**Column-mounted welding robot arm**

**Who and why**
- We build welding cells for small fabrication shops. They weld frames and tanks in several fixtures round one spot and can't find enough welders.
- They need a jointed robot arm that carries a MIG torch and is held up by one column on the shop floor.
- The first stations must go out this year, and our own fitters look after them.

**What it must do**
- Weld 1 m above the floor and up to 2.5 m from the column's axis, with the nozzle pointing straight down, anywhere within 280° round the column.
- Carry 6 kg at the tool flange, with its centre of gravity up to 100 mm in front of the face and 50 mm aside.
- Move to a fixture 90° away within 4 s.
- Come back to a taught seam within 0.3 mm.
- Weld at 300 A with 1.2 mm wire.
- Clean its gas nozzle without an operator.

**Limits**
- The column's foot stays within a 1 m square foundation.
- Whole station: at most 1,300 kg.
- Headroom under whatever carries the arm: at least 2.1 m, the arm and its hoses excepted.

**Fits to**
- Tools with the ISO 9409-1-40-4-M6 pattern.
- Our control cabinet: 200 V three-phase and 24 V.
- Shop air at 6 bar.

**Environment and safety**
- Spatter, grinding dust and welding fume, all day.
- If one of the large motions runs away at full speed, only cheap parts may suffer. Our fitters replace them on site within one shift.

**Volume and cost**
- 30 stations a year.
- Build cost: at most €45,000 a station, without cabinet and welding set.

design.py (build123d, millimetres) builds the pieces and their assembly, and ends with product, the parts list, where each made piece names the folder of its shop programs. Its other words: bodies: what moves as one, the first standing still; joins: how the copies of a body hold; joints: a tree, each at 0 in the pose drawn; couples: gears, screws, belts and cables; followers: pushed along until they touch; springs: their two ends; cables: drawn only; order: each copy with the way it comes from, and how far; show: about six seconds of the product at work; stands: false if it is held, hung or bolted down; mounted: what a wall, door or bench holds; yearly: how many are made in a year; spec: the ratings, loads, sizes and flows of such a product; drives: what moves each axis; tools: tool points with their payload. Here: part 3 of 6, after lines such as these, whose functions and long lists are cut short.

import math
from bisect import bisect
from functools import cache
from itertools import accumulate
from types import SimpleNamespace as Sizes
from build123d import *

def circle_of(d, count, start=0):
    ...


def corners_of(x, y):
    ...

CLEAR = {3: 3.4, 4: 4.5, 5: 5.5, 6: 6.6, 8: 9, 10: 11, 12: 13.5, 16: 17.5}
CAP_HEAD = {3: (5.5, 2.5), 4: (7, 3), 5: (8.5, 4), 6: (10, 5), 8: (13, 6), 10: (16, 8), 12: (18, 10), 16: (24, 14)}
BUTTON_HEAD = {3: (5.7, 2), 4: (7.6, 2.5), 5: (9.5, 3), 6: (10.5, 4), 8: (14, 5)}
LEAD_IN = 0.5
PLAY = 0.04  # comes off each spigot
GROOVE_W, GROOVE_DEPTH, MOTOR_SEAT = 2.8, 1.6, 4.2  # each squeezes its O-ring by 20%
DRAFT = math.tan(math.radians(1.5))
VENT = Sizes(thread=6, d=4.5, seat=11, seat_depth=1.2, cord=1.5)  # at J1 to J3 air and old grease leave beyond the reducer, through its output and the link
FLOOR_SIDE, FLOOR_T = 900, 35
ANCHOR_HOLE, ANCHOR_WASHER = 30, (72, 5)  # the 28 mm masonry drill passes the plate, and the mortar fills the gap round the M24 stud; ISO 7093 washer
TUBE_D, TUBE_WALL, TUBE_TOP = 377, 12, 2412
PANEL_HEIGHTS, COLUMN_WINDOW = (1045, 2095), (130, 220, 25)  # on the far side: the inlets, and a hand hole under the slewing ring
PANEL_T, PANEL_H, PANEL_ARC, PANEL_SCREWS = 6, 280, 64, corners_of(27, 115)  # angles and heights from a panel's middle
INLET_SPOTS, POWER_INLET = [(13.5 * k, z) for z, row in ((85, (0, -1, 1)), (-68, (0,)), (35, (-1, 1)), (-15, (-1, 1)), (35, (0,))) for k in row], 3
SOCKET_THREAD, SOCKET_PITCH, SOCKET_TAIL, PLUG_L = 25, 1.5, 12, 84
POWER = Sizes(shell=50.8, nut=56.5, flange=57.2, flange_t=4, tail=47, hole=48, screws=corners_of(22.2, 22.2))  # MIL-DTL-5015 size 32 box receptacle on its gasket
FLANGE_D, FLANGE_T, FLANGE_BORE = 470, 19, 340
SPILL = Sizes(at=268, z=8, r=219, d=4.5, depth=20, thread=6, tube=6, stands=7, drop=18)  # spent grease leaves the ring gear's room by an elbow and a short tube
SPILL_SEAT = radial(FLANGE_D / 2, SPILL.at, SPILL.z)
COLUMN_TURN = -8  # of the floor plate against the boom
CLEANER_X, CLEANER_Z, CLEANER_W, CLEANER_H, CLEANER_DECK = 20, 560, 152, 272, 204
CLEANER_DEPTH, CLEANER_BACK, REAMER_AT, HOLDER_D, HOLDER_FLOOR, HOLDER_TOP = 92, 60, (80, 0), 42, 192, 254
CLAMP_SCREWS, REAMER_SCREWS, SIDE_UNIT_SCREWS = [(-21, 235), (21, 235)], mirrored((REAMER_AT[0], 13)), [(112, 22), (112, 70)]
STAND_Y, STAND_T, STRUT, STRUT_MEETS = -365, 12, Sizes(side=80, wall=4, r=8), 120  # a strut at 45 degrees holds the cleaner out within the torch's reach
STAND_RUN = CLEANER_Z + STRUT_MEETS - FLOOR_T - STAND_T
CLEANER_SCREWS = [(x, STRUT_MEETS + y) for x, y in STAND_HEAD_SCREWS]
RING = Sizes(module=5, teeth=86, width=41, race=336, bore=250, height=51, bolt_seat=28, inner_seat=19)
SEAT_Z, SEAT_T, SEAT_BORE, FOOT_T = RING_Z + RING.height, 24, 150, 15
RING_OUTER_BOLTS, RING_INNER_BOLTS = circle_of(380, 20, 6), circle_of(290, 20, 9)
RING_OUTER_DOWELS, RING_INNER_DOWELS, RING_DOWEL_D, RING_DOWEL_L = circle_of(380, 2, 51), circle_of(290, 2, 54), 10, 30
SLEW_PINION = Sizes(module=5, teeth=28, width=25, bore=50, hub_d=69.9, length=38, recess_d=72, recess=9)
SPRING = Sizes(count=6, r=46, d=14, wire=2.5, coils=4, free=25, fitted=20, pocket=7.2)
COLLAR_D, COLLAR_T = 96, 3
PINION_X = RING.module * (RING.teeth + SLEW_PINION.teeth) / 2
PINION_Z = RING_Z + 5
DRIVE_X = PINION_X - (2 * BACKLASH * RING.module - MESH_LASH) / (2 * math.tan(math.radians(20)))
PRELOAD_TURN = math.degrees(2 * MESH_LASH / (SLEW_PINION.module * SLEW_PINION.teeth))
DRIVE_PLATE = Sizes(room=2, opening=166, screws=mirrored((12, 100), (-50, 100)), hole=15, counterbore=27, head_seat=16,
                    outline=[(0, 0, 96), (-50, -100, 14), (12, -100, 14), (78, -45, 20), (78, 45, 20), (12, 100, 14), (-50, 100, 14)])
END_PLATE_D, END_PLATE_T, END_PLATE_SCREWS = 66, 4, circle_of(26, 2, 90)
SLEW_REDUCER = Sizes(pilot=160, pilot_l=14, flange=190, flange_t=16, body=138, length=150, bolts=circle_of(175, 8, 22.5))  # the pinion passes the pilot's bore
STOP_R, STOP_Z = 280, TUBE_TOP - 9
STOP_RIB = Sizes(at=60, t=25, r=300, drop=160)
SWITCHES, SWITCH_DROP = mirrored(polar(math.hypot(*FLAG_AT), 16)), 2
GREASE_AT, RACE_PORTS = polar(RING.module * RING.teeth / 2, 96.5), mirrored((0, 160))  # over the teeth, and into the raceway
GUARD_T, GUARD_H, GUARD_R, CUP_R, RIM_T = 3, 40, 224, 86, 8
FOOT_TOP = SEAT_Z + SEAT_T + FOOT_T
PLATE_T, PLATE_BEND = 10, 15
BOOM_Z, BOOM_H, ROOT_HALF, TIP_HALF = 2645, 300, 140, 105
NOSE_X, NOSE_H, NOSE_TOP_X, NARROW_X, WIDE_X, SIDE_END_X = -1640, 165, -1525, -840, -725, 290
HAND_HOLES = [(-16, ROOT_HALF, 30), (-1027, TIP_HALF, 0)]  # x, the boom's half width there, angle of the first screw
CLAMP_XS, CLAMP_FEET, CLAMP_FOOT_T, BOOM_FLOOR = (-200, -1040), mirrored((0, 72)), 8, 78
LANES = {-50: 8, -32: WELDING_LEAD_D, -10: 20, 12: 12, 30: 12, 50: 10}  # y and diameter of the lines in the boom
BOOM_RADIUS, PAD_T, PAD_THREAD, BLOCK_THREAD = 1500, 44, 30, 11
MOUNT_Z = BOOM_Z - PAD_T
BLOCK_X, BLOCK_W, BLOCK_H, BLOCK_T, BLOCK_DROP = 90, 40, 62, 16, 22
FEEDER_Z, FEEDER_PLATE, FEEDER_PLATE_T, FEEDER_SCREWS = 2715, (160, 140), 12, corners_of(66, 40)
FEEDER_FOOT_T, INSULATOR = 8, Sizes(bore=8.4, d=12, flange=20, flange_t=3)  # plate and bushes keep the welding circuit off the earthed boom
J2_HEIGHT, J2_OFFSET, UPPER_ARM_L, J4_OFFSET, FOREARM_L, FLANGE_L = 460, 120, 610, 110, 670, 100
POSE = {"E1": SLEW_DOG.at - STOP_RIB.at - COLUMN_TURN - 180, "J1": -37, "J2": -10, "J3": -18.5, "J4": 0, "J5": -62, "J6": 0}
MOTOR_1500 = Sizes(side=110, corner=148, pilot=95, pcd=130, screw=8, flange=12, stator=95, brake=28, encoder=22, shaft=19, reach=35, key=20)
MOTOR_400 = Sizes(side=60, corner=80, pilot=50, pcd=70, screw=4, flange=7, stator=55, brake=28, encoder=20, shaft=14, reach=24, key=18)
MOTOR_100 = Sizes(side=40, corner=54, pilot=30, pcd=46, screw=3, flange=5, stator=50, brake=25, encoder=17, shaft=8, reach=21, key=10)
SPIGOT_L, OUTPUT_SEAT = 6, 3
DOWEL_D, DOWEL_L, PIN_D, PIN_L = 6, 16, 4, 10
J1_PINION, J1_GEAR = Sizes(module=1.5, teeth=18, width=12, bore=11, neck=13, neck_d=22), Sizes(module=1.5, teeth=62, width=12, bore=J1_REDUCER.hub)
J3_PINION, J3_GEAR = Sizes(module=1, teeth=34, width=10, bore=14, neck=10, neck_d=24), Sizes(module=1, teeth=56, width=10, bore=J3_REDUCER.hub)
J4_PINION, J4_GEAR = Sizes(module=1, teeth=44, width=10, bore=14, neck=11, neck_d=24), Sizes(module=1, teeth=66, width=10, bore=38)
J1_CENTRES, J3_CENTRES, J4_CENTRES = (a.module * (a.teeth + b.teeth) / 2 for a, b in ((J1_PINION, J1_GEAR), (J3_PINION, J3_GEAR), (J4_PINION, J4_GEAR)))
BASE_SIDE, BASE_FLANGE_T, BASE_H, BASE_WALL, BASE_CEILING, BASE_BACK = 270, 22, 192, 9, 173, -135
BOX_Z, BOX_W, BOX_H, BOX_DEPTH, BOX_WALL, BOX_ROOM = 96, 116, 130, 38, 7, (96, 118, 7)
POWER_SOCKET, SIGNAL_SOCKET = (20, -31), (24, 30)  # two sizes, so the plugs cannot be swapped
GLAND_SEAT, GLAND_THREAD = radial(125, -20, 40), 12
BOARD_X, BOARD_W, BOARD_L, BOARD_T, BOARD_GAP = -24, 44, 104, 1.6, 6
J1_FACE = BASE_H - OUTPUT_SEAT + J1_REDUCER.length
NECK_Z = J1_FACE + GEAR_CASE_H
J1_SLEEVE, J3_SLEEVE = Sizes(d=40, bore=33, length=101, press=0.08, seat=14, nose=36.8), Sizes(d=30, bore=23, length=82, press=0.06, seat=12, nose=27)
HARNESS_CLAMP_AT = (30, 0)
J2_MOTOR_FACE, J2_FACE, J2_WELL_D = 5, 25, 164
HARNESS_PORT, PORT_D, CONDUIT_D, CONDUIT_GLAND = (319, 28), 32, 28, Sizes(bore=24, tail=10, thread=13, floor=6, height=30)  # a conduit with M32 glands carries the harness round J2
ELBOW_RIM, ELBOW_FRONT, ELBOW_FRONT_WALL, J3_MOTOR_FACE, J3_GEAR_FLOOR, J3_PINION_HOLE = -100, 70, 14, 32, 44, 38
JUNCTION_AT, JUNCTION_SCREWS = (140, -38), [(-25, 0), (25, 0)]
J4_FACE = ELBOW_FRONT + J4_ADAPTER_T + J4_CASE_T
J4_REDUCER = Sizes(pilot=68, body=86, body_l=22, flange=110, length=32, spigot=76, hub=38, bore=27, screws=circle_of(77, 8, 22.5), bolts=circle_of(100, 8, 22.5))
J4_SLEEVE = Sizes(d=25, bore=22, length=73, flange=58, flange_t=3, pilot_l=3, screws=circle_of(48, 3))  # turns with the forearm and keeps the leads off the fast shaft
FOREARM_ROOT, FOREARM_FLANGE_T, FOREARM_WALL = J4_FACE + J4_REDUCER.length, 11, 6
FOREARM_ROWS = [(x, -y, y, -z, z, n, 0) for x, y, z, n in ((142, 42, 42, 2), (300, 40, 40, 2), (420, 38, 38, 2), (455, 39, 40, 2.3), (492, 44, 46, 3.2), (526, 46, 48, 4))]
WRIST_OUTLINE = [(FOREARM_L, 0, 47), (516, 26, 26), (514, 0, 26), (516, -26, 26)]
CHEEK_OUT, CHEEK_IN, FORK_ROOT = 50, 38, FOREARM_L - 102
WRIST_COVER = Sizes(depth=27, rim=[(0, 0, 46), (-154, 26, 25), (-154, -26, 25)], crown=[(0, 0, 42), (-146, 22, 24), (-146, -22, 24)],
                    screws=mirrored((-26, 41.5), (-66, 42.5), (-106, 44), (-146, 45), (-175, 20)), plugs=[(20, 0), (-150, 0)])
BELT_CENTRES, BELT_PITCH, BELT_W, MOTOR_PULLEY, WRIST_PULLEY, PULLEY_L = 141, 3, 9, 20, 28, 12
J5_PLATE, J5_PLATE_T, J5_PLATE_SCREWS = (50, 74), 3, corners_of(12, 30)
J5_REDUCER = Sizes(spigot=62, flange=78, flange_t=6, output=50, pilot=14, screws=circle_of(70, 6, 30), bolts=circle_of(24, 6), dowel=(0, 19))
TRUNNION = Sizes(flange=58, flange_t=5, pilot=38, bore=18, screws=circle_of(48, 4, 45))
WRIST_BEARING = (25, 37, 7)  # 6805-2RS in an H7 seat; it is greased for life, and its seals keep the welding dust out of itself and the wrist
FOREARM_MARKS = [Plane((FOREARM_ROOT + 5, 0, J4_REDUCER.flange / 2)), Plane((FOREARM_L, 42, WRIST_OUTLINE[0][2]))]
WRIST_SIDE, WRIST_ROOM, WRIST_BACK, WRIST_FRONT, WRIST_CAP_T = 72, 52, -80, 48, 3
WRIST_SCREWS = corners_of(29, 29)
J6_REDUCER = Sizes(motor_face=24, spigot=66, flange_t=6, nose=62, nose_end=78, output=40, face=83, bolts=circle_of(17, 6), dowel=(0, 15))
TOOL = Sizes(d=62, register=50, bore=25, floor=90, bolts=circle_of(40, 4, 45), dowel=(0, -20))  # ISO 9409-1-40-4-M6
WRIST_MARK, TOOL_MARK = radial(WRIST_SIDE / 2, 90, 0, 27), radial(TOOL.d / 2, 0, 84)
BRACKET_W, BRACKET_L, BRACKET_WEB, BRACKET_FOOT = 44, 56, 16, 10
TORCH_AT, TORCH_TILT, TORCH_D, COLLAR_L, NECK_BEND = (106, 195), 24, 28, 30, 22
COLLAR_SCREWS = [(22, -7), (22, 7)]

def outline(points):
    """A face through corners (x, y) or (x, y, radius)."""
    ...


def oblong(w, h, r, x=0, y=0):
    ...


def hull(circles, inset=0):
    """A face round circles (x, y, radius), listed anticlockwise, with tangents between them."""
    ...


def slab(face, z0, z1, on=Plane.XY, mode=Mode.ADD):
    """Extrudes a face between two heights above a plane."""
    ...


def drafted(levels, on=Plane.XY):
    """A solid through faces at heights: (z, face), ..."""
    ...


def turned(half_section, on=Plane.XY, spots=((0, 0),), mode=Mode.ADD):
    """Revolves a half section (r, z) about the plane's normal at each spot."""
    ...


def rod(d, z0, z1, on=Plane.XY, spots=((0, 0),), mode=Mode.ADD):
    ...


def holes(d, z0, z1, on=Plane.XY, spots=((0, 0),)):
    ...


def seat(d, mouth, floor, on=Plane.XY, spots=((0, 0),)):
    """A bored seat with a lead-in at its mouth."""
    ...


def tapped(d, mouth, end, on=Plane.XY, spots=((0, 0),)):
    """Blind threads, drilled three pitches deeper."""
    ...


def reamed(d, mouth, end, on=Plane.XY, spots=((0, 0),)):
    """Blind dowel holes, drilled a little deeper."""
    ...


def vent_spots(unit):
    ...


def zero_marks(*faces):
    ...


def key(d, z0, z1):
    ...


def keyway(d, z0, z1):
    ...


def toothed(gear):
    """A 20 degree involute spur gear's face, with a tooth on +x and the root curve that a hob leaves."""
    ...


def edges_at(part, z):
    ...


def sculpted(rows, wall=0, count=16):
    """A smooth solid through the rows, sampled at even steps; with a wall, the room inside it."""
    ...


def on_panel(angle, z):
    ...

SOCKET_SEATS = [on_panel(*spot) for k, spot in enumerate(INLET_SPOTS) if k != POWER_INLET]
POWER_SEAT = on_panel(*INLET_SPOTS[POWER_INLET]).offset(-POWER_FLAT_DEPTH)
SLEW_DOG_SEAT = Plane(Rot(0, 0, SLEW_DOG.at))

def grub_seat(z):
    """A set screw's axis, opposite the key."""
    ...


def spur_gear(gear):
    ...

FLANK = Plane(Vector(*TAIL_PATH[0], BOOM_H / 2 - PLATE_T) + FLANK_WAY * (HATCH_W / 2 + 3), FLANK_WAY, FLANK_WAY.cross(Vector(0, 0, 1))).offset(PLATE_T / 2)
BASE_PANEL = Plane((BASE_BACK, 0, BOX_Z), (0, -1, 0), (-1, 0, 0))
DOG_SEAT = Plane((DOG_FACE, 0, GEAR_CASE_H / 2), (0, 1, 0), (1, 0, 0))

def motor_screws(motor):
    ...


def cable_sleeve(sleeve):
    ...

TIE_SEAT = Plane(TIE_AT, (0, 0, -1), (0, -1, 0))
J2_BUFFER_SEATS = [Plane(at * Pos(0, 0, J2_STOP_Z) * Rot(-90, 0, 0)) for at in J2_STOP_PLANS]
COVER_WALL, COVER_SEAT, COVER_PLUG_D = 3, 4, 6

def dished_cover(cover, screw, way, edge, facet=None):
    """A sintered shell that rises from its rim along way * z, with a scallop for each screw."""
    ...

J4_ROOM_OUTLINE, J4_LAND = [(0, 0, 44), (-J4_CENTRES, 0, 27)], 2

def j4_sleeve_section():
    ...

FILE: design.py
def make_j4_sleeve():
    with BuildPart() as sleeve:
        turned(j4_sleeve_section())
        holes(CLEAR[3], -J4_SLEEVE.flange_t, 0, spots=J4_SLEEVE.screws)
    return sleeve.part


# ---------------------------------------------------------------- forearm

WRIST_CENTRE = Plane.XZ.shift_origin((FOREARM_L, 0, 0))  # looks toward the belt's side
J5_MOTOR_CENTRE = Plane.XZ.shift_origin((FOREARM_L - BELT_CENTRES, 0, 0))
MOTOR_WINDOW, CABLE_WINDOW = oblong(48, 46, 5), oblong(52, 68, 8)


@cache
def forearm_skin():
    flange = FOREARM_ROOT + FOREARM_FLANGE_T
    gap = [(FORK_ROOT + 6, -CHEEK_IN + 6, 6), (800, -CHEEK_IN + 6, 6), (800, CHEEK_IN - 6, 6), (FORK_ROOT + 6, CHEEK_IN - 6, 6)]
    with BuildPart() as skin:
        slab(hull(WRIST_OUTLINE), -60, 60, Plane.XZ)
        ridge, eaves = CHEEK_OUT + 3.5, CHEEK_OUT + 2
        slab(outline([(ridge, 0), (eaves, 60), (-eaves, 60), (-ridge, 0), (-eaves, -60), (eaves, -60)]), 450, 800, Plane.YZ, Mode.INTERSECT)
        add(drafted([(z, hull(gap, -DRAFT * abs(z))) for z in (-60, 0, 60)]), mode=Mode.SUBTRACT)
        add(sculpted(FOREARM_ROWS))
        r = J4_REDUCER.flange / 2
        turned([(0, FOREARM_ROOT - 4), (r, FOREARM_ROOT - 2), (r, flange, 2), (45, flange + 1, 3), (38, flange + 12), (0, flange + 12)], Plane.YZ.rotated((90, 0, 0)))
    return skin.part


@cache
def forearm_room():
    with BuildPart() as room:
        slab(oblong(60, 84, 14), -40, 40, J5_MOTOR_CENTRE)
        fillet(room.faces().filter_by(Axis.Y).edges(), 3)
        slab(MOTOR_WINDOW, 0, CHEEK_OUT + 4, J5_MOTOR_CENTRE)
        slab(CABLE_WINDOW, -CHEEK_OUT - 4, 0, J5_MOTOR_CENTRE)
        add(sculpted([(FOREARM_ROOT - 5, *FOREARM_ROWS[0][1:])] + FOREARM_ROWS[1:4] + [(515, -42, 42, -44, 44, 3, 0)], FOREARM_WALL))
    return room.part


def make_forearm():
    with BuildPart() as forearm:
        add(forearm_skin())
        add(forearm_room(), mode=Mode.SUBTRACT)
        slab(oblong(2 * CHEEK_OUT + 20, 200, 0), FOREARM_ROOT, 800, Plane.YZ, Mode.INTERSECT)
        seat(J4_REDUCER.spigot, FOREARM_ROOT, FOREARM_ROOT + 4, Plane.YZ)
        holes(4, FOREARM_ROOT, FOREARM_ROOT + 20, Plane.YZ, J4_REDUCER.bolts)
        for side, bore, screw, screws in ((1, J5_REDUCER.spigot, 3, J5_REDUCER.screws), (-1, TRUNNION.pilot, 4, TRUNNION.screws)):
            slab(oblong(300, 200, 0, -60), side * CHEEK_OUT, side * 60, WRIST_CENTRE, Mode.SUBTRACT)
            seat(bore, side * CHEEK_OUT, 0, WRIST_CENTRE)
            holes(screw, 0, side * CHEEK_OUT, WRIST_CENTRE, screws)
            tapped(3, side * CHEEK_OUT, side * (CHEEK_OUT - 7), WRIST_CENTRE, WRIST_COVER.screws)
        tapped(4, CHEEK_OUT, CHEEK_OUT - 6.2, J5_MOTOR_CENTRE, J5_PLATE_SCREWS)
        zero_marks(*FOREARM_MARKS)
    return forearm.part


@cache
def make_wrist_cover():
    return dished_cover(WRIST_COVER, 3, 1, 7)


def make_j5_motor_plate():
    with BuildPart() as plate:
        with BuildSketch():
            RectangleRounded(*J5_PLATE, 8)
            with Locations(*J5_PLATE_SCREWS):  # the slots set the belt's tension
                SlotOverall(CLEAR[4] + 3, CLEAR[4], mode=Mode.SUBTRACT)
        extrude(amount=J5_PLATE_T)
        holes(MOTOR_100.pilot + 0.3, 0, J5_PLATE_T)
        holes(MOTOR_100.screw, 0, J5_PLATE_T, spots=motor_screws(MOTOR_100))
    return plate.part


TRUNNION_SHOULDER = CHEEK_OUT - WRIST_SIDE / 2
TRUNNION_END = TRUNNION_SHOULDER + WRIST_BEARING[2]
TRUNNION_SECTION = [(TRUNNION.bore / 2, 2 - TRUNNION.flange_t), (TRUNNION.bore / 2 + 2, -TRUNNION.flange_t), (TRUNNION.flange / 2, -TRUNNION.flange_t), (TRUNNION.flange / 2, 0),
                    ((TRUNNION.pilot - PLAY) / 2, 0), ((TRUNNION.pilot - PLAY) / 2, 10 - LEAD_IN), (TRUNNION.pilot / 2 - LEAD_IN, 10), (14, 10), (14, TRUNNION_SHOULDER),
                    (WRIST_BEARING[0] / 2 + 0.005, TRUNNION_SHOULDER), (WRIST_BEARING[0] / 2 + 0.005, TRUNNION_END - LEAD_IN), (WRIST_BEARING[0] / 2 - LEAD_IN, TRUNNION_END),
                    (TRUNNION.bore / 2 + 1, TRUNNION_END), (TRUNNION.bore / 2, TRUNNION_END - 1)]  # k5 journal for a 6805 bearing


def make_trunnion():
    with BuildPart() as trunnion:
        turned(TRUNNION_SECTION)
        holes(CLEAR[4], -TRUNNION.flange_t, 0, spots=TRUNNION.screws)
    return trunnion.part


# ---------------------------------------------------------------- wrist and torch bracket

WRIST_POCKET = oblong(WRIST_ROOM, WRIST_ROOM, 10.5)


def make_wrist_housing():
    half = WRIST_SIDE / 2
    with BuildPart() as housing:
        slab(oblong(WRIST_SIDE, WRIST_SIDE, 6), WRIST_BACK, WRIST_FRONT)
        slab(WRIST_POCKET, WRIST_BACK, WRIST_FRONT, mode=Mode.SUBTRACT)
        seat(J6_REDUCER.spigot, WRIST_FRONT, WRIST_FRONT - 5)
        tapped(4, WRIST_FRONT, WRIST_FRONT - 10, spots=WRIST_SCREWS)
        tapped(4, WRIST_BACK, WRIST_BACK + 10, spots=WRIST_SCREWS)
        seat(WRIST_BEARING[1], half, half - WRIST_BEARING[2] - 0.5, Plane.YZ)  # the outer ring floats: the reducer locates the wrist
        holes(WRIST_BEARING[1] - 4, 0, half, Plane.YZ)
        seat(J5_REDUCER.pilot, -half, 0, Plane.YZ)
        holes(CLEAR[4], -half, 0, Plane.YZ, J5_REDUCER.bolts)
        holes(PIN_D + PLAY, -half, 0, Plane.YZ, [J5_REDUCER.dowel])
        zero_marks(WRIST_MARK)
    return housing.part


def make_wrist_cap():
    with BuildPart() as cap:
        slab(oblong(WRIST_SIDE, WRIST_SIDE, 6), 0, WRIST_CAP_T)
        holes(CLEAR[4], 0, WRIST_CAP_T, spots=WRIST_SCREWS)
    return cap.part


TOOL_BACK = J6_REDUCER.face - OUTPUT_SEAT
TOOL_SECTION = [(0, J6_REDUCER.face), (J6_REDUCER.output / 2, J6_REDUCER.face), (J6_REDUCER.output / 2, TOOL_BACK + LEAD_IN), (J6_REDUCER.output / 2 + LEAD_IN, TOOL_BACK),
                (TOOL.d / 2, TOOL_BACK), (TOOL.d / 2, FLANGE_L - 7), (TOOL.d / 2 - 1, FLANGE_L - 6), (TOOL.register / 2, FLANGE_L - 6), (TOOL.register / 2, FLANGE_L - LEAD_IN),
                (TOOL.register / 2 - LEAD_IN, FLANGE_L), (TOOL.bore / 2 + LEAD_IN, FLANGE_L), (TOOL.bore / 2, FLANGE_L - LEAD_IN), (TOOL.bore / 2, TOOL.floor), (0, TOOL.floor)]


def make_tool_flange():
    with BuildPart() as flange:
        turned(TOOL_SECTION)
        holes(CLEAR[4], J6_REDUCER.face, TOOL.floor, spots=J6_REDUCER.bolts)
        tapped(6, FLANGE_L, FLANGE_L - 11.5, spots=TOOL.bolts)
        reamed(DOWEL_D, FLANGE_L, FLANGE_L - DOWEL_L / 2, spots=[TOOL.dowel])
        reamed(PIN_D + PLAY, J6_REDUCER.face, J6_REDUCER.face + PIN_L / 2 + 1, spots=[J6_REDUCER.dowel])
        zero_marks(TOOL_MARK)
    return flange.part

COLLAR = Plane(Pos(0, *TORCH_AT) * Rot(TORCH_TILT, 0, 0))
COLLAR_SIDE = Plane(COLLAR.location * Plane.YZ.location)


def on_collar(u, v):
    at = COLLAR_SIDE.from_local_coords((u, v))
    return at.Y, at.Z


BRACKET_TOP = FLANGE_L + BRACKET_FOOT
COLLAR_OUTLINE = [on_collar(-21, -COLLAR_L / 2), on_collar(29, -COLLAR_L / 2), on_collar(29, COLLAR_L / 2), on_collar(-21, COLLAR_L / 2)]


def make_torch_bracket():
    half = BRACKET_W / 2
    with BuildPart() as bracket:
        slab(oblong(BRACKET_W, BRACKET_L, 0), FLANGE_L, BRACKET_TOP)
        slab(outline(COLLAR_OUTLINE), -half, half, Plane.YZ)
        slab(outline([(-28, FLANGE_L), (28, FLANGE_L), (28, BRACKET_TOP + 4, 9), (*on_collar(-30, -COLLAR_L / 2), 9), on_collar(0, -COLLAR_L / 2), on_collar(0, COLLAR_L / 2),
                      (*on_collar(-32, COLLAR_L / 2), 9), (-12, BRACKET_TOP, 9), (-28, BRACKET_TOP)]), -BRACKET_WEB / 2, BRACKET_WEB / 2, Plane.YZ)
        r = (TOOL.bore - PLAY) / 2
        turned([(0, FLANGE_L - 4), (r - LEAD_IN, FLANGE_L - 4), (r, FLANGE_L - 4 + LEAD_IN), (r, FLANGE_L), (0, FLANGE_L)])
        holes(CLEAR[6], FLANGE_L, BRACKET_TOP, spots=TOOL.bolts)
        holes(DOWEL_D + PLAY, FLANGE_L, BRACKET_TOP, spots=[TOOL.dowel])
        seat(TORCH_D, -COLLAR_L / 2, COLLAR_L / 2, COLLAR)
        slab(oblong(2, 40, 0, 0, 20), -COLLAR_L, COLLAR_L, COLLAR, Mode.SUBTRACT)
        holes(5, 0, half, COLLAR_SIDE, COLLAR_SCREWS)
        holes(CLEAR[5], -half, 0, COLLAR_SIDE, COLLAR_SCREWS)
        holes(PIN_D, 0, half, COLLAR_SIDE)  # a pin keys the torch
    return bracket.part


# ---------------------------------------------------------------- gears and sleeves

def make_j1_gear():
    return spur_gear(J1_GEAR)


def make_j1_pinion():
    return spur_gear(J1_PINION)


def make_j3_gear():
    return spur_gear(J3_GEAR)


def make_j3_pinion():
    return spur_gear(J3_PINION)


def make_j4_gear():
    return spur_gear(J4_GEAR)


def make_j4_pinion():
    return spur_gear(J4_PINION)


def make_j1_sleeve():
    return cable_sleeve(J1_SLEEVE)


def make_j3_sleeve():
    return cable_sleeve(J3_SLEEVE)


# ---------------------------------------------------------------- bought parts

def hexagon(across):
    return outline(circle_of(across / math.cos(math.radians(30)), 6))


@cache
def cap_screw(d, length):
    head, socket = CAP_HEAD[d]
    with BuildPart() as screw:
        turned([(0, -length), (d / 2 - 0.4, -length), (d / 2, 0.4 - length), (d / 2, 0), (head / 2, 0), (head / 2, 0.9 * d), (head / 2 - 0.1 * d, d), (0, d)])
        slab(hexagon(socket), 0.45 * d, d, mode=Mode.SUBTRACT)
    return screw.part


@cache
def button_screw(d, length):
    head, socket = BUTTON_HEAD[d]
    with BuildPart() as screw:
        turned([(0, -length), (d / 2 - 0.4, -length), (d / 2, 0.4 - length), (d / 2, 0), (head / 2, 0), (head / 2, 0.1 * d), (0.38 * head, 0.38 * d), (0.22 * head, 0.55 * d), (0, 0.55 * d)])
        slab(hexagon(socket), 0.2 * d, d, mode=Mode.SUBTRACT)
    return screw.part


@cache
def dowel(d, length):
    with BuildPart() as pin:
        rod(d, 0, length)
        chamfer(pin.edges().filter_by(GeomType.CIRCLE), 0.6)
    return pin.part


@cache
def ring(bore, d, width):
    with BuildPart() as part:
        turned([(bore / 2, 0), (d / 2, 0), (d / 2, width), (bore / 2, width)])
    return part.part


def oil_seal(shaft, d, width):
    with BuildPart() as seal:
        turned([(shaft / 2 + 1, 0), (d / 2, 0), (d / 2, width), (d / 2 - 1.5, width), (d / 2 - 1.5, 1.5), (shaft / 2 + 2, 1.5),
                (shaft / 2 + 2, width - 1), (shaft / 2, width - 1), (shaft / 2, width - 3)])
    return seal.part


def o_ring(d, cord=2):
    """The diameter is that of the cord's centre line."""
    with BuildPart() as seal:
        Torus(d / 2, cord / 2)
    return seal.part


def make_j4_o_ring():
    path = hull(J4_ROOM_OUTLINE, -J4_LAND - GROOVE_W / 2).outer_wire()
    with BuildPart() as seal:
        with BuildSketch(Plane(path @ 0, z_dir=path % 0)):
            Circle(1)
        sweep(path=path)
    return seal.part


def conduit_gland(leads=()):
    """It holds the conduit's end; with leads, an insert in it grips them."""
    size = CONDUIT_GLAND
    with BuildPart() as gland:
        turned([(0, -size.tail), (PORT_D / 2, -size.tail), (PORT_D / 2, 0), (17.5, 0), (17.5, size.height, 2), (0, size.height)])
        slab(hexagon(36), 0, size.floor)
        holes(CONDUIT_D + 0.4, size.floor, size.height)
        holes(size.bore, -size.tail, 0 if leads else size.floor)
        for d, x, y in leads:
            holes(d + 0.2, 0, size.floor, spots=[(x, y)])
    return gland.part


@cache
def make_line_clamp():
    height = BOOM_FLOOR - PLATE_T
    with BuildPart() as clamp:
        slab(oblong(20, 164, 3), 0, CLAMP_FOOT_T)
        slab(oblong(20, 124, 3), CLAMP_FOOT_T, height + 14)
        for y, d in LANES.items():
            holes(d + 0.2, -10, 10, Plane.YZ, [(y, height)])
        holes(CLEAR[6], 0, CLAMP_FOOT_T, spots=CLAMP_FEET)
    return clamp.part


def make_grease_nipple():
    with BuildPart() as nipple:  # DIN 71412 A
        turned([(0, -5.5), (3, -5.5), (3, 3), (2.2, 5), (3.25, 7), (2, 10), (0, 10)])
        slab(hexagon(7), 0, 3)
    return nipple.part


def make_spill_elbow():
    down = Plane.XZ.shift_origin((0, 0, SPILL.stands))
    with BuildPart() as elbow:
        turned([(0, -5.5), (SPILL.thread / 2, -5.5), (SPILL.thread / 2, 0), (4.5, 0), (4.5, 12, 2), (0, 12)])
        slab(hexagon(10), 0, 2)
        rod(8.5, 0, SPILL.drop, down)
        holes(3, -5.5, SPILL.stands)
        holes(SPILL.tube, -2, SPILL.drop, down)
    return elbow.part


def grommet(hole, wall, lip):
    r = hole / 2
    with BuildPart() as part:
        turned([(r - lip, -lip, 1), (r + lip, -lip, 1), (r + lip, 0), (r, 0), (r, wall), (r + lip, wall), (r + lip, wall + lip, 1), (r - lip, wall + lip, 1)])
    return part.part


@cache
def make_cover_plug():
    r = COVER_PLUG_D / 2
    with BuildPart() as plug:  # its bead springs out behind the wall
        turned([(0, -1.5), (r + 1.5, -1.5, 1), (r + 1.5, 0), (r, 0), (r, COVER_WALL), (r + 0.6, COVER_WALL), (r - 0.5, COVER_WALL + 2), (0, COVER_WALL + 2)])
    return plug.part


def blanking_plug(hole, head):
    with BuildPart() as plug:
        turned([(0, -2.5), (head / 2, -2.5, 1.5), (head / 2, 0), (hole / 2, 0), (hole / 2, 10), (0, 10)])
    return plug.part


def make_insulating_bush():
    with BuildPart() as bush:
        rod(INSULATOR.flange, 0, INSULATOR.flange_t)
        rod(INSULATOR.d - 0.2, 0.2 - FEEDER_FOOT_T, 0)
        holes(INSULATOR.bore, -FEEDER_FOOT_T, INSULATOR.flange_t)
    return bush.part


def make_gland():
    with BuildPart() as gland:
        turned([(0, -8), (GLAND_THREAD / 2, -8), (GLAND_THREAD / 2, 0), (7, 0), (7, 16, 3), (0, 16)])
        slab(hexagon(15), 0, 4)
        holes(5.2, -8, 16)
    return gland.part


@cache
def make_anchor():
    washer, t = ANCHOR_WASHER
    with BuildPart() as anchor:  # stud, washer and nut above the floor as one piece
        rod(24, 0, FLOOR_T + 36)
        rod(washer, FLOOR_T, FLOOR_T + t)
        slab(hexagon(36), FLOOR_T + t, FLOOR_T + t + 21)
    return anchor.part


@cache
def make_socket(thread):
    barrel = thread / 2 + 1.5
    with BuildPart() as socket:
        turned([(0, -SOCKET_TAIL), (thread / 2, -SOCKET_TAIL), (thread / 2, 0), (barrel, 0), (barrel, 22), (0, 22)])
        slab(hexagon(thread + 7), 0, 6)
        slab(oblong(3, 3, 0, barrel), 6, 22)
    return socket.part


def make_plug(thread):
    barrel = thread / 2 + 1.5
    with BuildPart() as plug:
        turned([(barrel + more, z) for more, z in ((0, 22), (0, 7), (5, 7), (5, 28), (3, 30), (3, 58), (-1, 62), (-1, 78), (-5, PLUG_L))] + [(0, PLUG_L), (0, 22)])
        slab(oblong(3.2, 3.2, 0, barrel), 6, 22, mode=Mode.SUBTRACT)
    return plug.part


@cache
def make_power_socket():
    with BuildPart() as socket:
        slab(oblong(POWER.flange, POWER.flange, 5), 0, POWER.flange_t)
        rod(POWER.tail, -SOCKET_TAIL, 0)
        rod(POWER.shell, POWER.flange_t, 22)
        holes(CLEAR[4], 0, POWER.flange_t, spots=POWER.screws)
    return socket.part


def make_power_plug():
    shell, nut = POWER.shell / 2, POWER.nut / 2
    with BuildPart() as plug:  # coupling nut, back shell and cable clamp as one piece
        turned([(0, 22), (shell, 22), (shell, 9), (nut, 9), (nut, 32), (shell - 1, 34), (shell - 1, 60), (18, 66), (18, PLUG_L - 4), (14, PLUG_L), (0, PLUG_L)])
    return plug.part


def make_junction():
    with BuildPart() as block:
        slab(oblong(62, 24, 3), -22, 0)
        holes(4, -10, 0, spots=JUNCTION_SCREWS)
        for x in (-20, 0, 20):
            slab(oblong(17, 20, 2, x), -30, -22)
    return block.part


def make_buffer(stop):
    with BuildPart() as buffer:
        turned([(0, -stop.height), (stop.d / 2, -stop.height, 3), (stop.d / 2, 0), (stop.stud / 2, 0), (stop.stud / 2, stop.stud_l), (0, stop.stud_l)])
    return buffer.part


@cache
def make_switch():
    with BuildPart() as switch:
        rod(12, -SWITCH_DROP, SEAT_T + 22)
        slab(hexagon(17), SEAT_T, SEAT_T + 4)
    return switch.part


def make_hatch_grip():
    with BuildPart() as grip:
        slab(oblong(14, 36, 5), 0, 14)
        fillet(edges_at(grip, 14), 3)
        holes(5, 0, 10)
    return grip.part


CLIP_EYE, CLIP_BORE, CLIP_WIRE = (-35, 46), 40, 6  # a wide, round ring: the torch cable runs through it at a slant too


def make_cable_clip():
    with BuildPart() as clip:
        slab(oblong(20, 22, 0, 0, -1), 0, 3)
        slab(outline([(-10, 0), (10, 0), (4, CLIP_EYE[1]), (-4, CLIP_EYE[1])]), 9.5, 12, Plane.XZ)
        with Locations(Plane.YZ * Pos(*CLIP_EYE)):
            Torus((CLIP_BORE + CLIP_WIRE) / 2, CLIP_WIRE / 2)
        holes(CLEAR[8], 0, 3)
    return clip.part


def make_harness_clamp():
    with BuildPart() as clamp:
        rod(J1_SLEEVE.d - 1, 0.5, 10)
        slab(oblong(20, 14, 0, HARNESS_CLAMP_AT[0] - 3), 0, 3)
        holes(J1_SLEEVE.bore - 1, 0, 10)
        holes(CLEAR[5], 0, 3, spots=[HARNESS_CLAMP_AT])
    return clamp.part


def make_ring_outer():
    race = RING.race / 2
    with BuildPart() as outer:
        slab(toothed(RING), 0, RING.width)
        turned([(0, 0), (race + 1, 0), (race + 1, 16), (race + 9, 24), (race + 1, 32), (race + 1, RING.width), (0, RING.width)], mode=Mode.SUBTRACT)
        holes(CLEAR[12], 0, RING.width, spots=RING_OUTER_BOLTS)
        holes(20, RING.bolt_seat, RING.width, spots=RING_OUTER_BOLTS)
        holes(RING_DOWEL_D, 0, RING_DOWEL_L / 2, spots=RING_OUTER_DOWELS)
    return outer.part


def make_ring_inner():
    race = RING.race / 2 - 0.05
    with BuildPart() as inner:
        turned([(RING.bore / 2, 6), (race + 1, 6), (race + 1, 16), (race + 9, 24), (race + 1, 32), (race + 1, RING.height), (RING.bore / 2, RING.height)])
        holes(CLEAR[12], 0, RING.height, spots=RING_INNER_BOLTS)
        holes(20, 0, RING.inner_seat, spots=RING_INNER_BOLTS)
        holes(RING_DOWEL_D, RING.height - RING_DOWEL_L / 2, RING.height, spots=RING_INNER_DOWELS)
        holes(5, 21, RING.height, spots=RACE_PORTS)
        for x, y in RACE_PORTS:
            holes(4, y, 2 * y, Plane.ZX, [(24, x)])
    return inner.part


def motor_body(motor, z0, z1):
    """A square frame with its corners relieved for the screws."""
    half, relief = motor.side / 2, motor.pcd / 8 ** 0.5 - CAP_HEAD[motor.screw][0] / 2 - 1
    slab(oblong(2 * half, 2 * relief, 2), z0, z1)
    slab(oblong(2 * relief, 2 * half, 2), z0, z1)


def make_stator(motor):
    with BuildPart() as stator:
        slab(oblong(motor.side, motor.side, 0), -motor.flange, 0)
        rod(motor.corner, -motor.flange, 0, mode=Mode.INTERSECT)
        motor_body(motor, -motor.stator, -motor.flange)
        rod(motor.pilot - PLAY, 0, 3)
        holes(motor.side / 2 + 1, 8 - motor.stator, -motor.flange - 4)
        holes(motor.shaft + 4.1, -motor.stator, 3)
        holes(CLEAR[motor.screw], -motor.flange, 0, spots=motor_screws(motor))
    return stator.part


def make_rotor(motor):
    with BuildPart() as rotor:
        rod(motor.shaft + 4, -motor.stator - motor.brake - 6, 3)
        rod(motor.side / 2, 8.5 - motor.stator, -motor.flange - 4.5)
        rod(motor.side * 0.6, -motor.stator - 7, -motor.stator - 4)  # brake disc
        turned([(0, 3), (motor.shaft / 2, 3), (motor.shaft / 2, motor.reach - LEAD_IN), (motor.shaft / 2 - LEAD_IN, motor.reach), (0, motor.reach)])
        key(motor.shaft, motor.reach - motor.key - 0.5, motor.reach - 0.5)
    return rotor.part


def motor_socket(motor, side):
    """Where a lead leaves its keyed plug: side 1 is power and brake, -1 the encoder."""
    return side * motor.side / 7, motor.side / 2, -motor.stator - motor.brake - 7


def motor_plug(motor, side):
    x, y, z = motor_socket(motor, side)
    side, hood = motor.side / 4, getattr(motor, "hood", 0)
    slab(oblong(side, side + hood, 1, x, y - (side - hood) / 2), z - 6, z + 7)


def make_brake(motor):
    with BuildPart() as brake:
        motor_body(motor, -motor.stator - motor.brake, -motor.stator)
        motor_plug(motor, 1)
        holes(motor.side * 0.6 + 1, -motor.stator - 7.2, -motor.stator - 3.8)
        holes(motor.shaft + 5, -motor.stator - motor.brake, -motor.stator)
    return brake.part


def make_encoder(motor):
    front = -motor.stator - motor.brake
    with BuildPart() as encoder:
        slab(oblong(motor.side * 0.6, motor.side * 0.6, motor.side / 8, 0, -motor.side / 20), front - motor.encoder, front)
        fillet(edges_at(encoder, front - motor.encoder), 2)
        motor_plug(motor, -1)
        holes(motor.shaft + 5, front - 7, front)
    return encoder.part


def make_reducer_case(unit):
    spigot, hub, output = (unit.spigot - PLAY) / 2, unit.journal / 2 + 0.05, unit.output / 2 + 0.03
    with BuildPart() as case:
        turned([(hub, -SPIGOT_L), (spigot, -SPIGOT_L), (spigot, -4.9), (unit.spigot / 2 - 1.6, -4.9), (unit.spigot / 2 - 1.6, -2.1), (spigot, -2.1), (spigot, 0),
                (unit.body / 2, 0), (unit.body / 2, unit.body_l), (output, unit.body_l), (output, 30), (output + 4, 30), (output + 4, 14), (output, 14), (output, 2), (hub, 2)])
        if unit.flange > unit.body:
            turned([(unit.body / 2, 0), (unit.flange / 2, 0), (unit.flange / 2, unit.flange_t), (unit.body / 2, unit.flange_t)])
        holes(CLEAR[unit.screw], 0, unit.flange_t, spots=unit.screws)
        holes(CAP_HEAD[unit.screw][0] + 1, unit.flange_t, unit.body_l, spots=unit.screws)
        holes(10, -SPIGOT_L, 2, spots=circle_of(unit.spigot - 30, 4, 15))  # the grease passes here
    return case.part


def make_reducer_output(unit):
    r = (unit.output - PLAY) / 2
    with BuildPart() as output:
        turned([(unit.bore / 2, 8), (r, 8), (r, 14.05), (r + 4, 14.05), (r + 4, 29.95), (r, 29.95), (r, unit.length), (unit.bore / 2, unit.length)])
        holes(unit.hub + 2, 8, 20)
        holes(unit.bolt, unit.length - 20, unit.length, spots=unit.bolts)
        holes(DOWEL_D, unit.length - DOWEL_L / 2, unit.length, spots=unit.dowels)
        holes(VENT.d, 8, unit.length, spots=vent_spots(unit))  # the grease leaves here
    return output.part


def make_reducer_input(unit):
    with BuildPart() as shaft:
        rod(unit.hub, -unit.hub_l, 19)
        rod(unit.hub + 30, 2.5, 7.5)
        if unit.bore:
            rod(unit.journal, -SPIGOT_L - 1, 2.5)  # the gear is shrunk on against this shoulder
            holes(unit.bore, -unit.hub_l, 19)
            key(unit.hub, 0.5 - unit.hub_l, -SPIGOT_L - 1.5)
        else:
            holes(MOTOR_1500.shaft, -unit.hub_l, 16)
            keyway(MOTOR_1500.shaft, -unit.hub_l, 16)
    return shaft.part


def make_input_coupling(motor, d, length):
    """A gearhead's input, keyed on the motor's shaft."""
    with BuildPart() as coupling:
        rod(d, 5, length)
        rod(d + 12, length - 6, length)
        holes(motor.shaft, 5, motor.reach + 1)
        keyway(motor.shaft, 5, motor.reach + 1)
    return coupling.part


def make_slew_reducer_case():
    unit = SLEW_REDUCER
    with BuildPart() as case:
        turned([(0, -unit.pilot_l), ((unit.pilot - PLAY) / 2, -unit.pilot_l, 1), ((unit.pilot - PLAY) / 2, 0), (unit.flange / 2, 0), (unit.flange / 2, unit.flange_t),
                (unit.body / 2, unit.flange_t), (unit.body / 2, unit.length - 20), (0, unit.length - 20)])
        slab(oblong(112, 112, 8), unit.length - 20, unit.length)
        turned([(0, -unit.pilot_l), (30.05, -unit.pilot_l), (30.05, 10), (55, 10), (55, 99.1), (26.1, 99.1), (26.1, 102.1), (20.05, 102.1), (20.05, unit.length), (0, unit.length)], mode=Mode.SUBTRACT)
        holes(MOTOR_1500.pilot, unit.length - 4, unit.length)
        holes(CLEAR[8], 0, unit.flange_t, spots=unit.bolts)
        holes(MOTOR_1500.screw, unit.length - 18, unit.length, spots=motor_screws(MOTOR_1500))
    return case.part


def make_slew_reducer_output():
    gear, shoulder, face = SLEW_PINION, SLEW_PINION.length + COLLAR_T, FOOT_TOP - PINION_Z
    with BuildPart() as shaft:  # measured from the pinion's underside
        turned([(0, gear.recess + 0.5), (gear.bore / 2, gear.recess + 0.5), (gear.bore / 2, shoulder), (30, shoulder), (30, face + 10.1), (54, face + 10.1), (54, face + 99),
                (26.05, face + 99), (26.05, face + 96), (0, face + 96)])
        key(gear.bore, gear.recess + 2, shoulder - 0.5)
        holes(8, gear.recess, gear.recess + 20, spots=END_PLATE_SCREWS)
    return shaft.part


def make_j4_reducer_case():
    unit = J4_REDUCER
    with BuildPart() as case:
        turned([(unit.hub / 2 + 0.05, -4), ((unit.pilot - PLAY) / 2, -4), ((unit.pilot - PLAY) / 2, 0), (unit.body / 2 - 0.6, 0), (unit.body / 2, 1.6), (unit.body / 2, unit.body_l - 0.1),
                (30.05, unit.body_l - 0.1), (30.05, 18.05), (33, 18.05), (33, 11.95), (unit.hub / 2 + 0.05, 11.95)])
        holes(4, 0, 10, spots=unit.screws)
    return case.part


def make_j4_reducer_output():
    unit = J4_REDUCER
    with BuildPart() as output:
        turned([(25, 12), (32.9, 12), (32.9, 18), (30, 18), (30, unit.body_l), (unit.flange / 2, unit.body_l), (unit.flange / 2, unit.length), ((unit.spigot - PLAY) / 2, unit.length),
                ((unit.spigot - PLAY) / 2, unit.length + 3), (unit.hub / 2 + 0.05, unit.length + 3), (unit.hub / 2 + 0.05, unit.body_l), (25, unit.body_l)])
        holes(CLEAR[4], unit.body_l, unit.length, spots=unit.bolts)
        holes(3, unit.length - 4, unit.length + 3, spots=J4_SLEEVE.screws)
    return output.part


def make_j4_reducer_input():
    unit, back = J4_REDUCER, ELBOW_FRONT - J4_FACE
    with BuildPart() as sleeve:
        rod(unit.hub, back, unit.length - 1)
        rod(unit.hub + 6, back + MOTOR_400.reach, -5)  # the gear is shrunk on against this shoulder
        rod(49, 12.1, unit.body_l - 0.1)
        holes(unit.bore, back, unit.length)
        key(unit.hub, back + MOTOR_400.reach - 9.5, back + MOTOR_400.reach - 0.5)
    return sleeve.part


def make_j5_reducer_case():
    unit = J5_REDUCER
    with BuildPart() as case:  # z runs outward from the cheek's face
        turned([(unit.output / 2 + 0.05, -11), ((unit.spigot - PLAY) / 2, -11), ((unit.spigot - PLAY) / 2, 0), (unit.flange / 2, 0), (unit.flange / 2, unit.flange_t), (4.05, unit.flange_t),
                (4.05, 3), (unit.output / 2 + 0.05, 3), (unit.output / 2 + 0.05, -4.95), (28, -4.95), (28, -9.05), (unit.output / 2 + 0.05, -9.05)])
        holes(CLEAR[3], 0, unit.flange_t, spots=unit.screws)
    return case.part


def make_j5_reducer_output():
    unit, face = J5_REDUCER, -TRUNNION_SHOULDER
    with BuildPart() as output:
        turned([(0, face - 3), ((unit.pilot - PLAY) / 2, face - 3), ((unit.pilot - PLAY) / 2, face), (unit.output / 2, face), (unit.output / 2, -9), (27.9, -9), (27.9, -5), (0, -5)])
        holes(4, face, face + 8, spots=unit.bolts)
        holes(PIN_D, -face, -face - PIN_L / 2, Plane(FLIP), [unit.dowel])
    return output.part


def make_j5_reducer_input():
    with BuildPart() as shaft:
        rod(42, -4.5, 2.9)
        rod(MOTOR_100.shaft, 0, MOTOR_100.reach)
        key(MOTOR_100.shaft, MOTOR_100.reach - MOTOR_100.key - 0.5, MOTOR_100.reach - 0.5)
    return shaft.part


def pulley_r(teeth):
    return teeth * BELT_PITCH / (2 * math.pi) - 0.4


GRUB = grub_seat(PULLEY_L / 2)


@cache
def grub_screw(d, length):
    with BuildPart() as screw:
        turned([(0, -length), (d / 2 - 0.5, -length), (d / 2, 0.5 - length), (d / 2, 0), (0, 0)])
        slab(hexagon(d / 2), -d / 2, 0, mode=Mode.SUBTRACT)
    return screw.part


def make_pulley(teeth):
    r = pulley_r(teeth)
    with BuildPart() as pulley:
        turned([(4, 0), (r + 2, 0), (r + 2, 1), (r, 1), (r, PULLEY_L - 1), (r + 2, PULLEY_L - 1), (r + 2, PULLEY_L), (4, PULLEY_L)])
        holes(1.7, 1, PULLEY_L - 1, spots=circle_of(2 * r - 0.6, teeth))
        keyway(MOTOR_100.shaft, 0, PULLEY_L)
        holes(3, 0, r, GRUB)
    return pulley.part


def make_belt():
    wheels = [(0, 0, pulley_r(WRIST_PULLEY)), (-BELT_CENTRES, 0, pulley_r(MOTOR_PULLEY))]
    with BuildPart() as belt:
        slab(hull(wheels, -1.3), 0, BELT_W)
        slab(hull(wheels), 0, BELT_W, mode=Mode.SUBTRACT)
    return belt.part


def make_j6_reducer_case():
    unit = J6_REDUCER
    with BuildPart() as case:
        slab(oblong(42, 42, 4), unit.motor_face, WRIST_FRONT)
        rod(unit.spigot - PLAY, WRIST_FRONT - 4, WRIST_FRONT)
        slab(oblong(WRIST_SIDE, WRIST_SIDE, 6), WRIST_FRONT, WRIST_FRONT + unit.flange_t)
        rod(unit.nose, WRIST_FRONT, unit.nose_end)
        holes(MOTOR_100.pilot, unit.motor_face, unit.motor_face + 4)
        holes(26.1, unit.motor_face, 61)
        holes(38.2, 54.4, 61)
        holes(50.1, 60.95, 72.05)
        holes(unit.output + 0.06, 72, unit.nose_end)
        holes(CLEAR[4], WRIST_FRONT, WRIST_FRONT + unit.flange_t, spots=WRIST_SCREWS)
        holes(MOTOR_100.screw, unit.motor_face, unit.motor_face + 9, spots=motor_screws(MOTOR_100))
    return case.part


def make_j6_reducer_output():
    unit = J6_REDUCER
    with BuildPart() as output:
        rod(50, 61, 72)
        rod(unit.output - PLAY, 72, unit.face)
        holes(4, unit.face - 10, unit.face, spots=unit.bolts)
        holes(PIN_D, unit.face - PIN_L / 2, unit.face, spots=[unit.dowel])
    return output.part


TORCH_BACK, TORCH_FRONT, NECK_STRAIGHT, NECK_R, NOZZLE_L = -125, 30, 62, 60, 80
NOZZLE = Pos(0, -NECK_R, NECK_STRAIGHT) * Rot(NECK_BEND, 0, 0) * Pos(0, NECK_R, 0)


def make_torch_body():
    r = (TORCH_D - PLAY) / 2
    with BuildPart() as body:
        turned([(0, TORCH_BACK), (15, TORCH_BACK), (18, -90), (18, -40), (20, -38), (20, -COLLAR_L / 2), (r, -COLLAR_L / 2), (r, TORCH_FRONT - 2), (r - 2, TORCH_FRONT),
                (8, TORCH_FRONT), (8, TORCH_FRONT - 15), (0, TORCH_FRONT - 15)])
        slab(oblong(14, 22, 4, 0, 25), -75, -28)  # collision switch
        slab(oblong(5, PIN_D + 0.02, 0, TORCH_D / 2), -PIN_D, TORCH_FRONT, mode=Mode.SUBTRACT)  # keyway
    return body.part


def make_torch_neck():
    with BuildPart() as neck:
        rod(16, TORCH_FRONT - 15, NECK_STRAIGHT)
        revolve(neck.faces().sort_by(Axis.Z)[-1], Axis((0, -NECK_R, NECK_STRAIGHT), (1, 0, 0)), NECK_BEND)
        turned([(0, 0), (8, 0), (8, 40), (4, 44), (3, NOZZLE_L), (0.6, NOZZLE_L), (0.6, NOZZLE_L + 14), (0, NOZZLE_L + 14)], Plane(NOZZLE))
    return neck.part


def make_gas_nozzle():
    with BuildPart() as nozzle:
        turned([(8, 20), (11, 20), (11, NOZZLE_L - 20), (8.5, NOZZLE_L), (7, NOZZLE_L), (8, NOZZLE_L - 20)])
    return nozzle.part


FEEDER_INLETS = [(-24, 70, 70), (0, 70, 40), (24, 70, 70), (28, 70, 25)]
FEEDER_OUTLET = (0, -85, 130)


def make_wire_feeder():
    with BuildPart() as feeder:  # y is up, z away from the boom
        slab(oblong(*FEEDER_PLATE, 8), 0, FEEDER_FOOT_T)
        holes(INSULATOR.d, 0, FEEDER_FOOT_T, spots=FEEDER_SCREWS)
        slab(oblong(96, 140, 10), FEEDER_FOOT_T, 95)
        slab(oblong(56, 26, 4, 8, 72), 44, 48, Plane.YZ, Mode.SUBTRACT)  # window
        slab(oblong(70, 124, 8, 0, 2), 95, 158)
        slab(oblong(44, 92, 6, 0, 24), 158, 178)
        turned([(0, -125), (30, -125, 6), (36, -110), (36, 0), (0, 0)], Plane.YZ, [(0, 115)])  # motor
        turned([(0, 0), (17, 0), (17, 46), (6, 46), (6, 54), (0, 54)], Plane.YZ, [(y, z) for y in (-24, 28) for z in (112, 148)])  # drive rolls
        turned([(0, 0), (5, 0), (5, 72), (11, 72), (11, 96, 3), (0, 96)], Plane.ZX, [(100, 10), (140, 10)])  # pressure screws
        turned([(0, 170), (4, 170), (4, 186), (17, 186), (17, 196, 3), (0, 196)], spots=[(0, 62)])
        turned([(0, FEEDER_OUTLET[1]), (17, FEEDER_OUTLET[1]), (17, -72), (23, -72), (23, 0), (0, 0)], Plane.ZX, [(FEEDER_OUTLET[2], 0)])
        slab(oblong(40, 30, 4, 0, -82), 60, 94)  # gas valve
    return feeder.part


SPRAY_AT, CUT_AT, SIDE_FOOT_T = (46, -CLEANER_W / 2 - 34), (64, CLEANER_W / 2 + 48), 16


def make_cleaner_body():
    with BuildPart() as body:  # y is up, z toward the front
        slab(oblong(CLEANER_W, CLEANER_DECK, 3, 0, CLEANER_DECK / 2), 0, CLEANER_DEPTH)
        slab(oblong(CLEANER_W - 4, CLEANER_H - 20, 3, 0, CLEANER_H / 2 + 10), 0, CLEANER_BACK)
        slab(oblong(70, 128, 4, 0, 80), 40, CLEANER_DEPTH, mode=Mode.SUBTRACT)
        rod(14, -16, 0, Plane.ZX, [(30, -60), (30, 60)])  # the cell's air hose and 24 V lead plug in here
        holes(HOLDER_D + 1, HOLDER_FLOOR, CLEANER_H, Plane.ZX, [REAMER_AT])
        holes(14, 80, HOLDER_FLOOR, Plane.ZX, [REAMER_AT])  # the reamer rises into the nozzle
        holes(8, 0, 16, spots=CLEANER_SCREWS)
        holes(CLEAR[5], 0, CLEANER_BACK, spots=CLAMP_SCREWS)
        holes(10, 0, CLEANER_BACK - 30, spots=CLAMP_SCREWS)
        holes(CLEAR[6], 0, 16, Plane.ZX, REAMER_SCREWS)
        holes(6, -CLEANER_W / 2, CLEANER_W / 2, Plane.YZ, SIDE_UNIT_SCREWS)
    return body.part


def make_cleaner_clamp():
    with BuildPart() as clamp:
        rod(HOLDER_D, HOLDER_FLOOR, HOLDER_TOP, Plane.ZX, [REAMER_AT])
        slab(oblong(56, HOLDER_TOP - CLEANER_DECK, 2, 0, (HOLDER_TOP + CLEANER_DECK) / 2), CLEANER_BACK, CLEANER_BACK + 14)
        slab(oblong(CLEANER_W + 8, 3, 0, 0, CLEANER_DECK + 1.5), CLEANER_BACK, CLEANER_DEPTH + 2)
        for side in (-1, 1):
            slab(oblong(4, CLEANER_DECK, 0, side * (CLEANER_W / 2 + 2), CLEANER_DECK / 2), CLEANER_DEPTH - 8, CLEANER_DEPTH + 2)
        seat(24, HOLDER_TOP, HOLDER_FLOOR, Plane.ZX, [REAMER_AT])
        holes(6, REAMER_AT[0], 2 * CLEANER_DEPTH, spots=[(0, 226)])
        holes(5, CLEANER_BACK, CLEANER_BACK + 12, spots=CLAMP_SCREWS)
    return clamp.part


def make_cleaner_reamer():
    with BuildPart() as reamer:
        turned([(0, 16), (22, 16), (22, 76), (18, 80), (18, 92), (24, 92), (24, 100), (12, 104), (12, 136), (0, 136)], Plane.ZX, [REAMER_AT])
        holes(6, 16, 30, Plane.ZX, REAMER_SCREWS)
    return reamer.part


def make_cleaner_sprayer():
    x, z = -CLEANER_W / 2, SPRAY_AT[0]
    with BuildPart() as sprayer:
        slab(oblong(SIDE_FOOT_T, 80, 3, x - SIDE_FOOT_T / 2, 136), 14, 78)
        slab(oblong(56, 32, 3, x - 32, 160), z - 18, z + 18)
        turned([(0, 172), (11, 172), (11, 186), (27, 186), (27, 228, 3), (20, 228), (18, 270, 3), (13, 270), (13, 215), (0, 215)], Plane.ZX, [SPRAY_AT])
        holes(6, 218, 228, Plane.ZX, [(z + u, SPRAY_AT[1] + v) for u, v in circle_of(54, 12, 15)])  # flutes
        turned([(0, 74), (11, 74), (11, 98), (14, 98), (14, 148), (0, 148)], Plane.ZX, [(z, x - 44)])
        rod(13, x - 76, x - 56, Plane.YZ, [(154, z)])
        holes(CLEAR[6], x - SIDE_FOOT_T, x, Plane.YZ, SIDE_UNIT_SCREWS)
    return sprayer.part


def make_cleaner_cutter():
    x = CLEANER_W / 2
    with BuildPart() as cutter:
        slab(oblong(SIDE_FOOT_T, 88, 2, x + SIDE_FOOT_T / 2, 146), 14, 78)
        slab(oblong(68, 44, 3, x + 44, 168), 16, 72)
        slab(oblong(48, 46, 3, CUT_AT[1], 128), 34, 58)
        slab(oblong(32, 10, 2, CUT_AT[1], 157), 48, 72, mode=Mode.SUBTRACT)
        slab(oblong(6, 40, 0, CUT_AT[1], 177), 56, 72, mode=Mode.SUBTRACT)  # the wire goes in between the jaws
        rod(6, 72, 74, spots=[(CUT_AT[1] + u, 168 + v) for u, v in corners_of(22, 13)])  # screw heads
        holes(CLEAR[6], x, x + SIDE_FOOT_T, Plane.YZ, SIDE_UNIT_SCREWS)
    return cutter.part


# ---------------------------------------------------------------- where things stand

FLIP, UPRIGHT = Rot(180, 0, 0), Rot(90, 0, 0)
COLUMN = Rot(0, 0, COLUMN_TURN)
STAND = COLUMN * Pos(CLEANER_X, STAND_Y, FLOOR_T)
CLEANER = COLUMN * Pos(CLEANER_X, STAND_Y - STAND_RUN - STAND_T, CLEANER_Z) * UPRIGHT
PANELS = [COLUMN * Pos(0, 0, height - PANEL_H / 2) * Rot(0, 0, 90 - PANEL_ARC / 2) for height in PANEL_HEIGHTS]
PANEL_HEADS = [at * on_panel(*spot).location for at in PANELS for spot in PANEL_SCREWS]
SMALL_INLETS = [PANELS[0] * face.location for face in SOCKET_SEATS]
INLETS = [*SMALL_INLETS[:POWER_INLET], PANELS[0] * POWER_SEAT.location, *SMALL_INLETS[POWER_INLET:]]
SLEW_STOP = COLUMN * Rot(0, 0, STOP_RIB.at)
SPILL_AT = COLUMN * Pos(0, 0, TUBE_TOP + FLANGE_T) * SPILL_SEAT.location
SLEW_BUFFERS = [SLEW_STOP * Pos(STOP_R, side * STOP_RIB.t / 2, STOP_Z) * Rot(-90 * side, 0, 0) for side in (1, -1)]
SEAT = Pos(0, 0, SEAT_Z)
SLEW_DOG_AT = SEAT * SLEW_DOG_SEAT.location
SLEW_UNIT = Pos(DRIVE_X, 0, FOOT_TOP)
DRIVE_CLAMPS = [SEAT * Pos(DRIVE_X + x, y, DRIVE_PLATE.head_seat) * FLIP for x, y in DRIVE_PLATE.screws]
SLEW_MOTOR = SLEW_UNIT * Pos(0, 0, SLEW_REDUCER.length) * FLIP
PINION = Pos(DRIVE_X, 0, PINION_Z) * Rot(0, 0, (180 - COLUMN_TURN * RING.teeth) / SLEW_PINION.teeth - PRELOAD_TURN / 2)
PRELOAD = PINION * Pos(0, 0, SLEW_PINION.width) * Rot(0, 0, PRELOAD_TURN)

SPRINGS = [PINION * Rot(0, 0, 360 * k / SPRING.count) * Pos(SPRING.r, -SPRING.fitted / 2, SLEW_PINION.width) * Rot(-90, 0, 0) for k in range(SPRING.count)]
GUARD = SEAT * Pos(0, 0, -RIM_T - GUARD_H)
CUP = SEAT * Pos(PINION_X, 0, -RIM_T)
BOOM = Pos(0, 0, BOOM_Z)
TAIL = BOOM * Pos(SIDE_END_X, 0, PLATE_T)
HATCH = TAIL * FLANK.location
COVERS = [BOOM * Pos(x, -half, BOOM_H / 2) * UPRIGHT * Rot(0, 0, angle) for x, half, angle in HAND_HOLES]
PAD = Pos(-BOOM_RADIUS, 0, MOUNT_Z)
BLOCKS = [PAD * Pos(x, -BASE_SIDE / 2, 0) * UPRIGHT for x in (-BLOCK_X, BLOCK_X)]
FEEDER = Plane((NOSE_X - FEEDER_PLATE_T, 0, FEEDER_Z), (0, -1, 0), (-1, 0, 0)).location

BASE = PAD * Rot(0, 180, 0)
BOX = BASE * BASE_PANEL.location
POWER_AT = BOX * Pos(*POWER_SOCKET, BOX_DEPTH)
BOARD = BOX * Pos(BOARD_X, 0, BOX_DEPTH - BOX_WALL - BOARD_GAP) * FLIP
WAIST = BASE * Rot(0, 0, POSE["J1"])
J1_UNIT = WAIST * Pos(0, 0, J1_FACE) * FLIP
J1_MOTOR = WAIST * Pos(-J1_CENTRES, 0, NECK_Z) * FLIP * Rot(0, 0, -90)
SHOULDER = WAIST * Plane.ZX.location
DOG = WAIST * Pos(0, 0, J1_FACE) * DOG_SEAT.location
TIE = SHOULDER * TIE_SEAT.location
J2_UNIT = SHOULDER * Pos(J2_HEIGHT, J2_OFFSET, J2_FACE)
J2_MOTOR = SHOULDER * Pos(J2_HEIGHT, J2_OFFSET, J2_MOTOR_FACE) * Rot(0, 0, 90)
J2_BUFFERS = [SHOULDER * face.location for face in J2_BUFFER_SEATS]
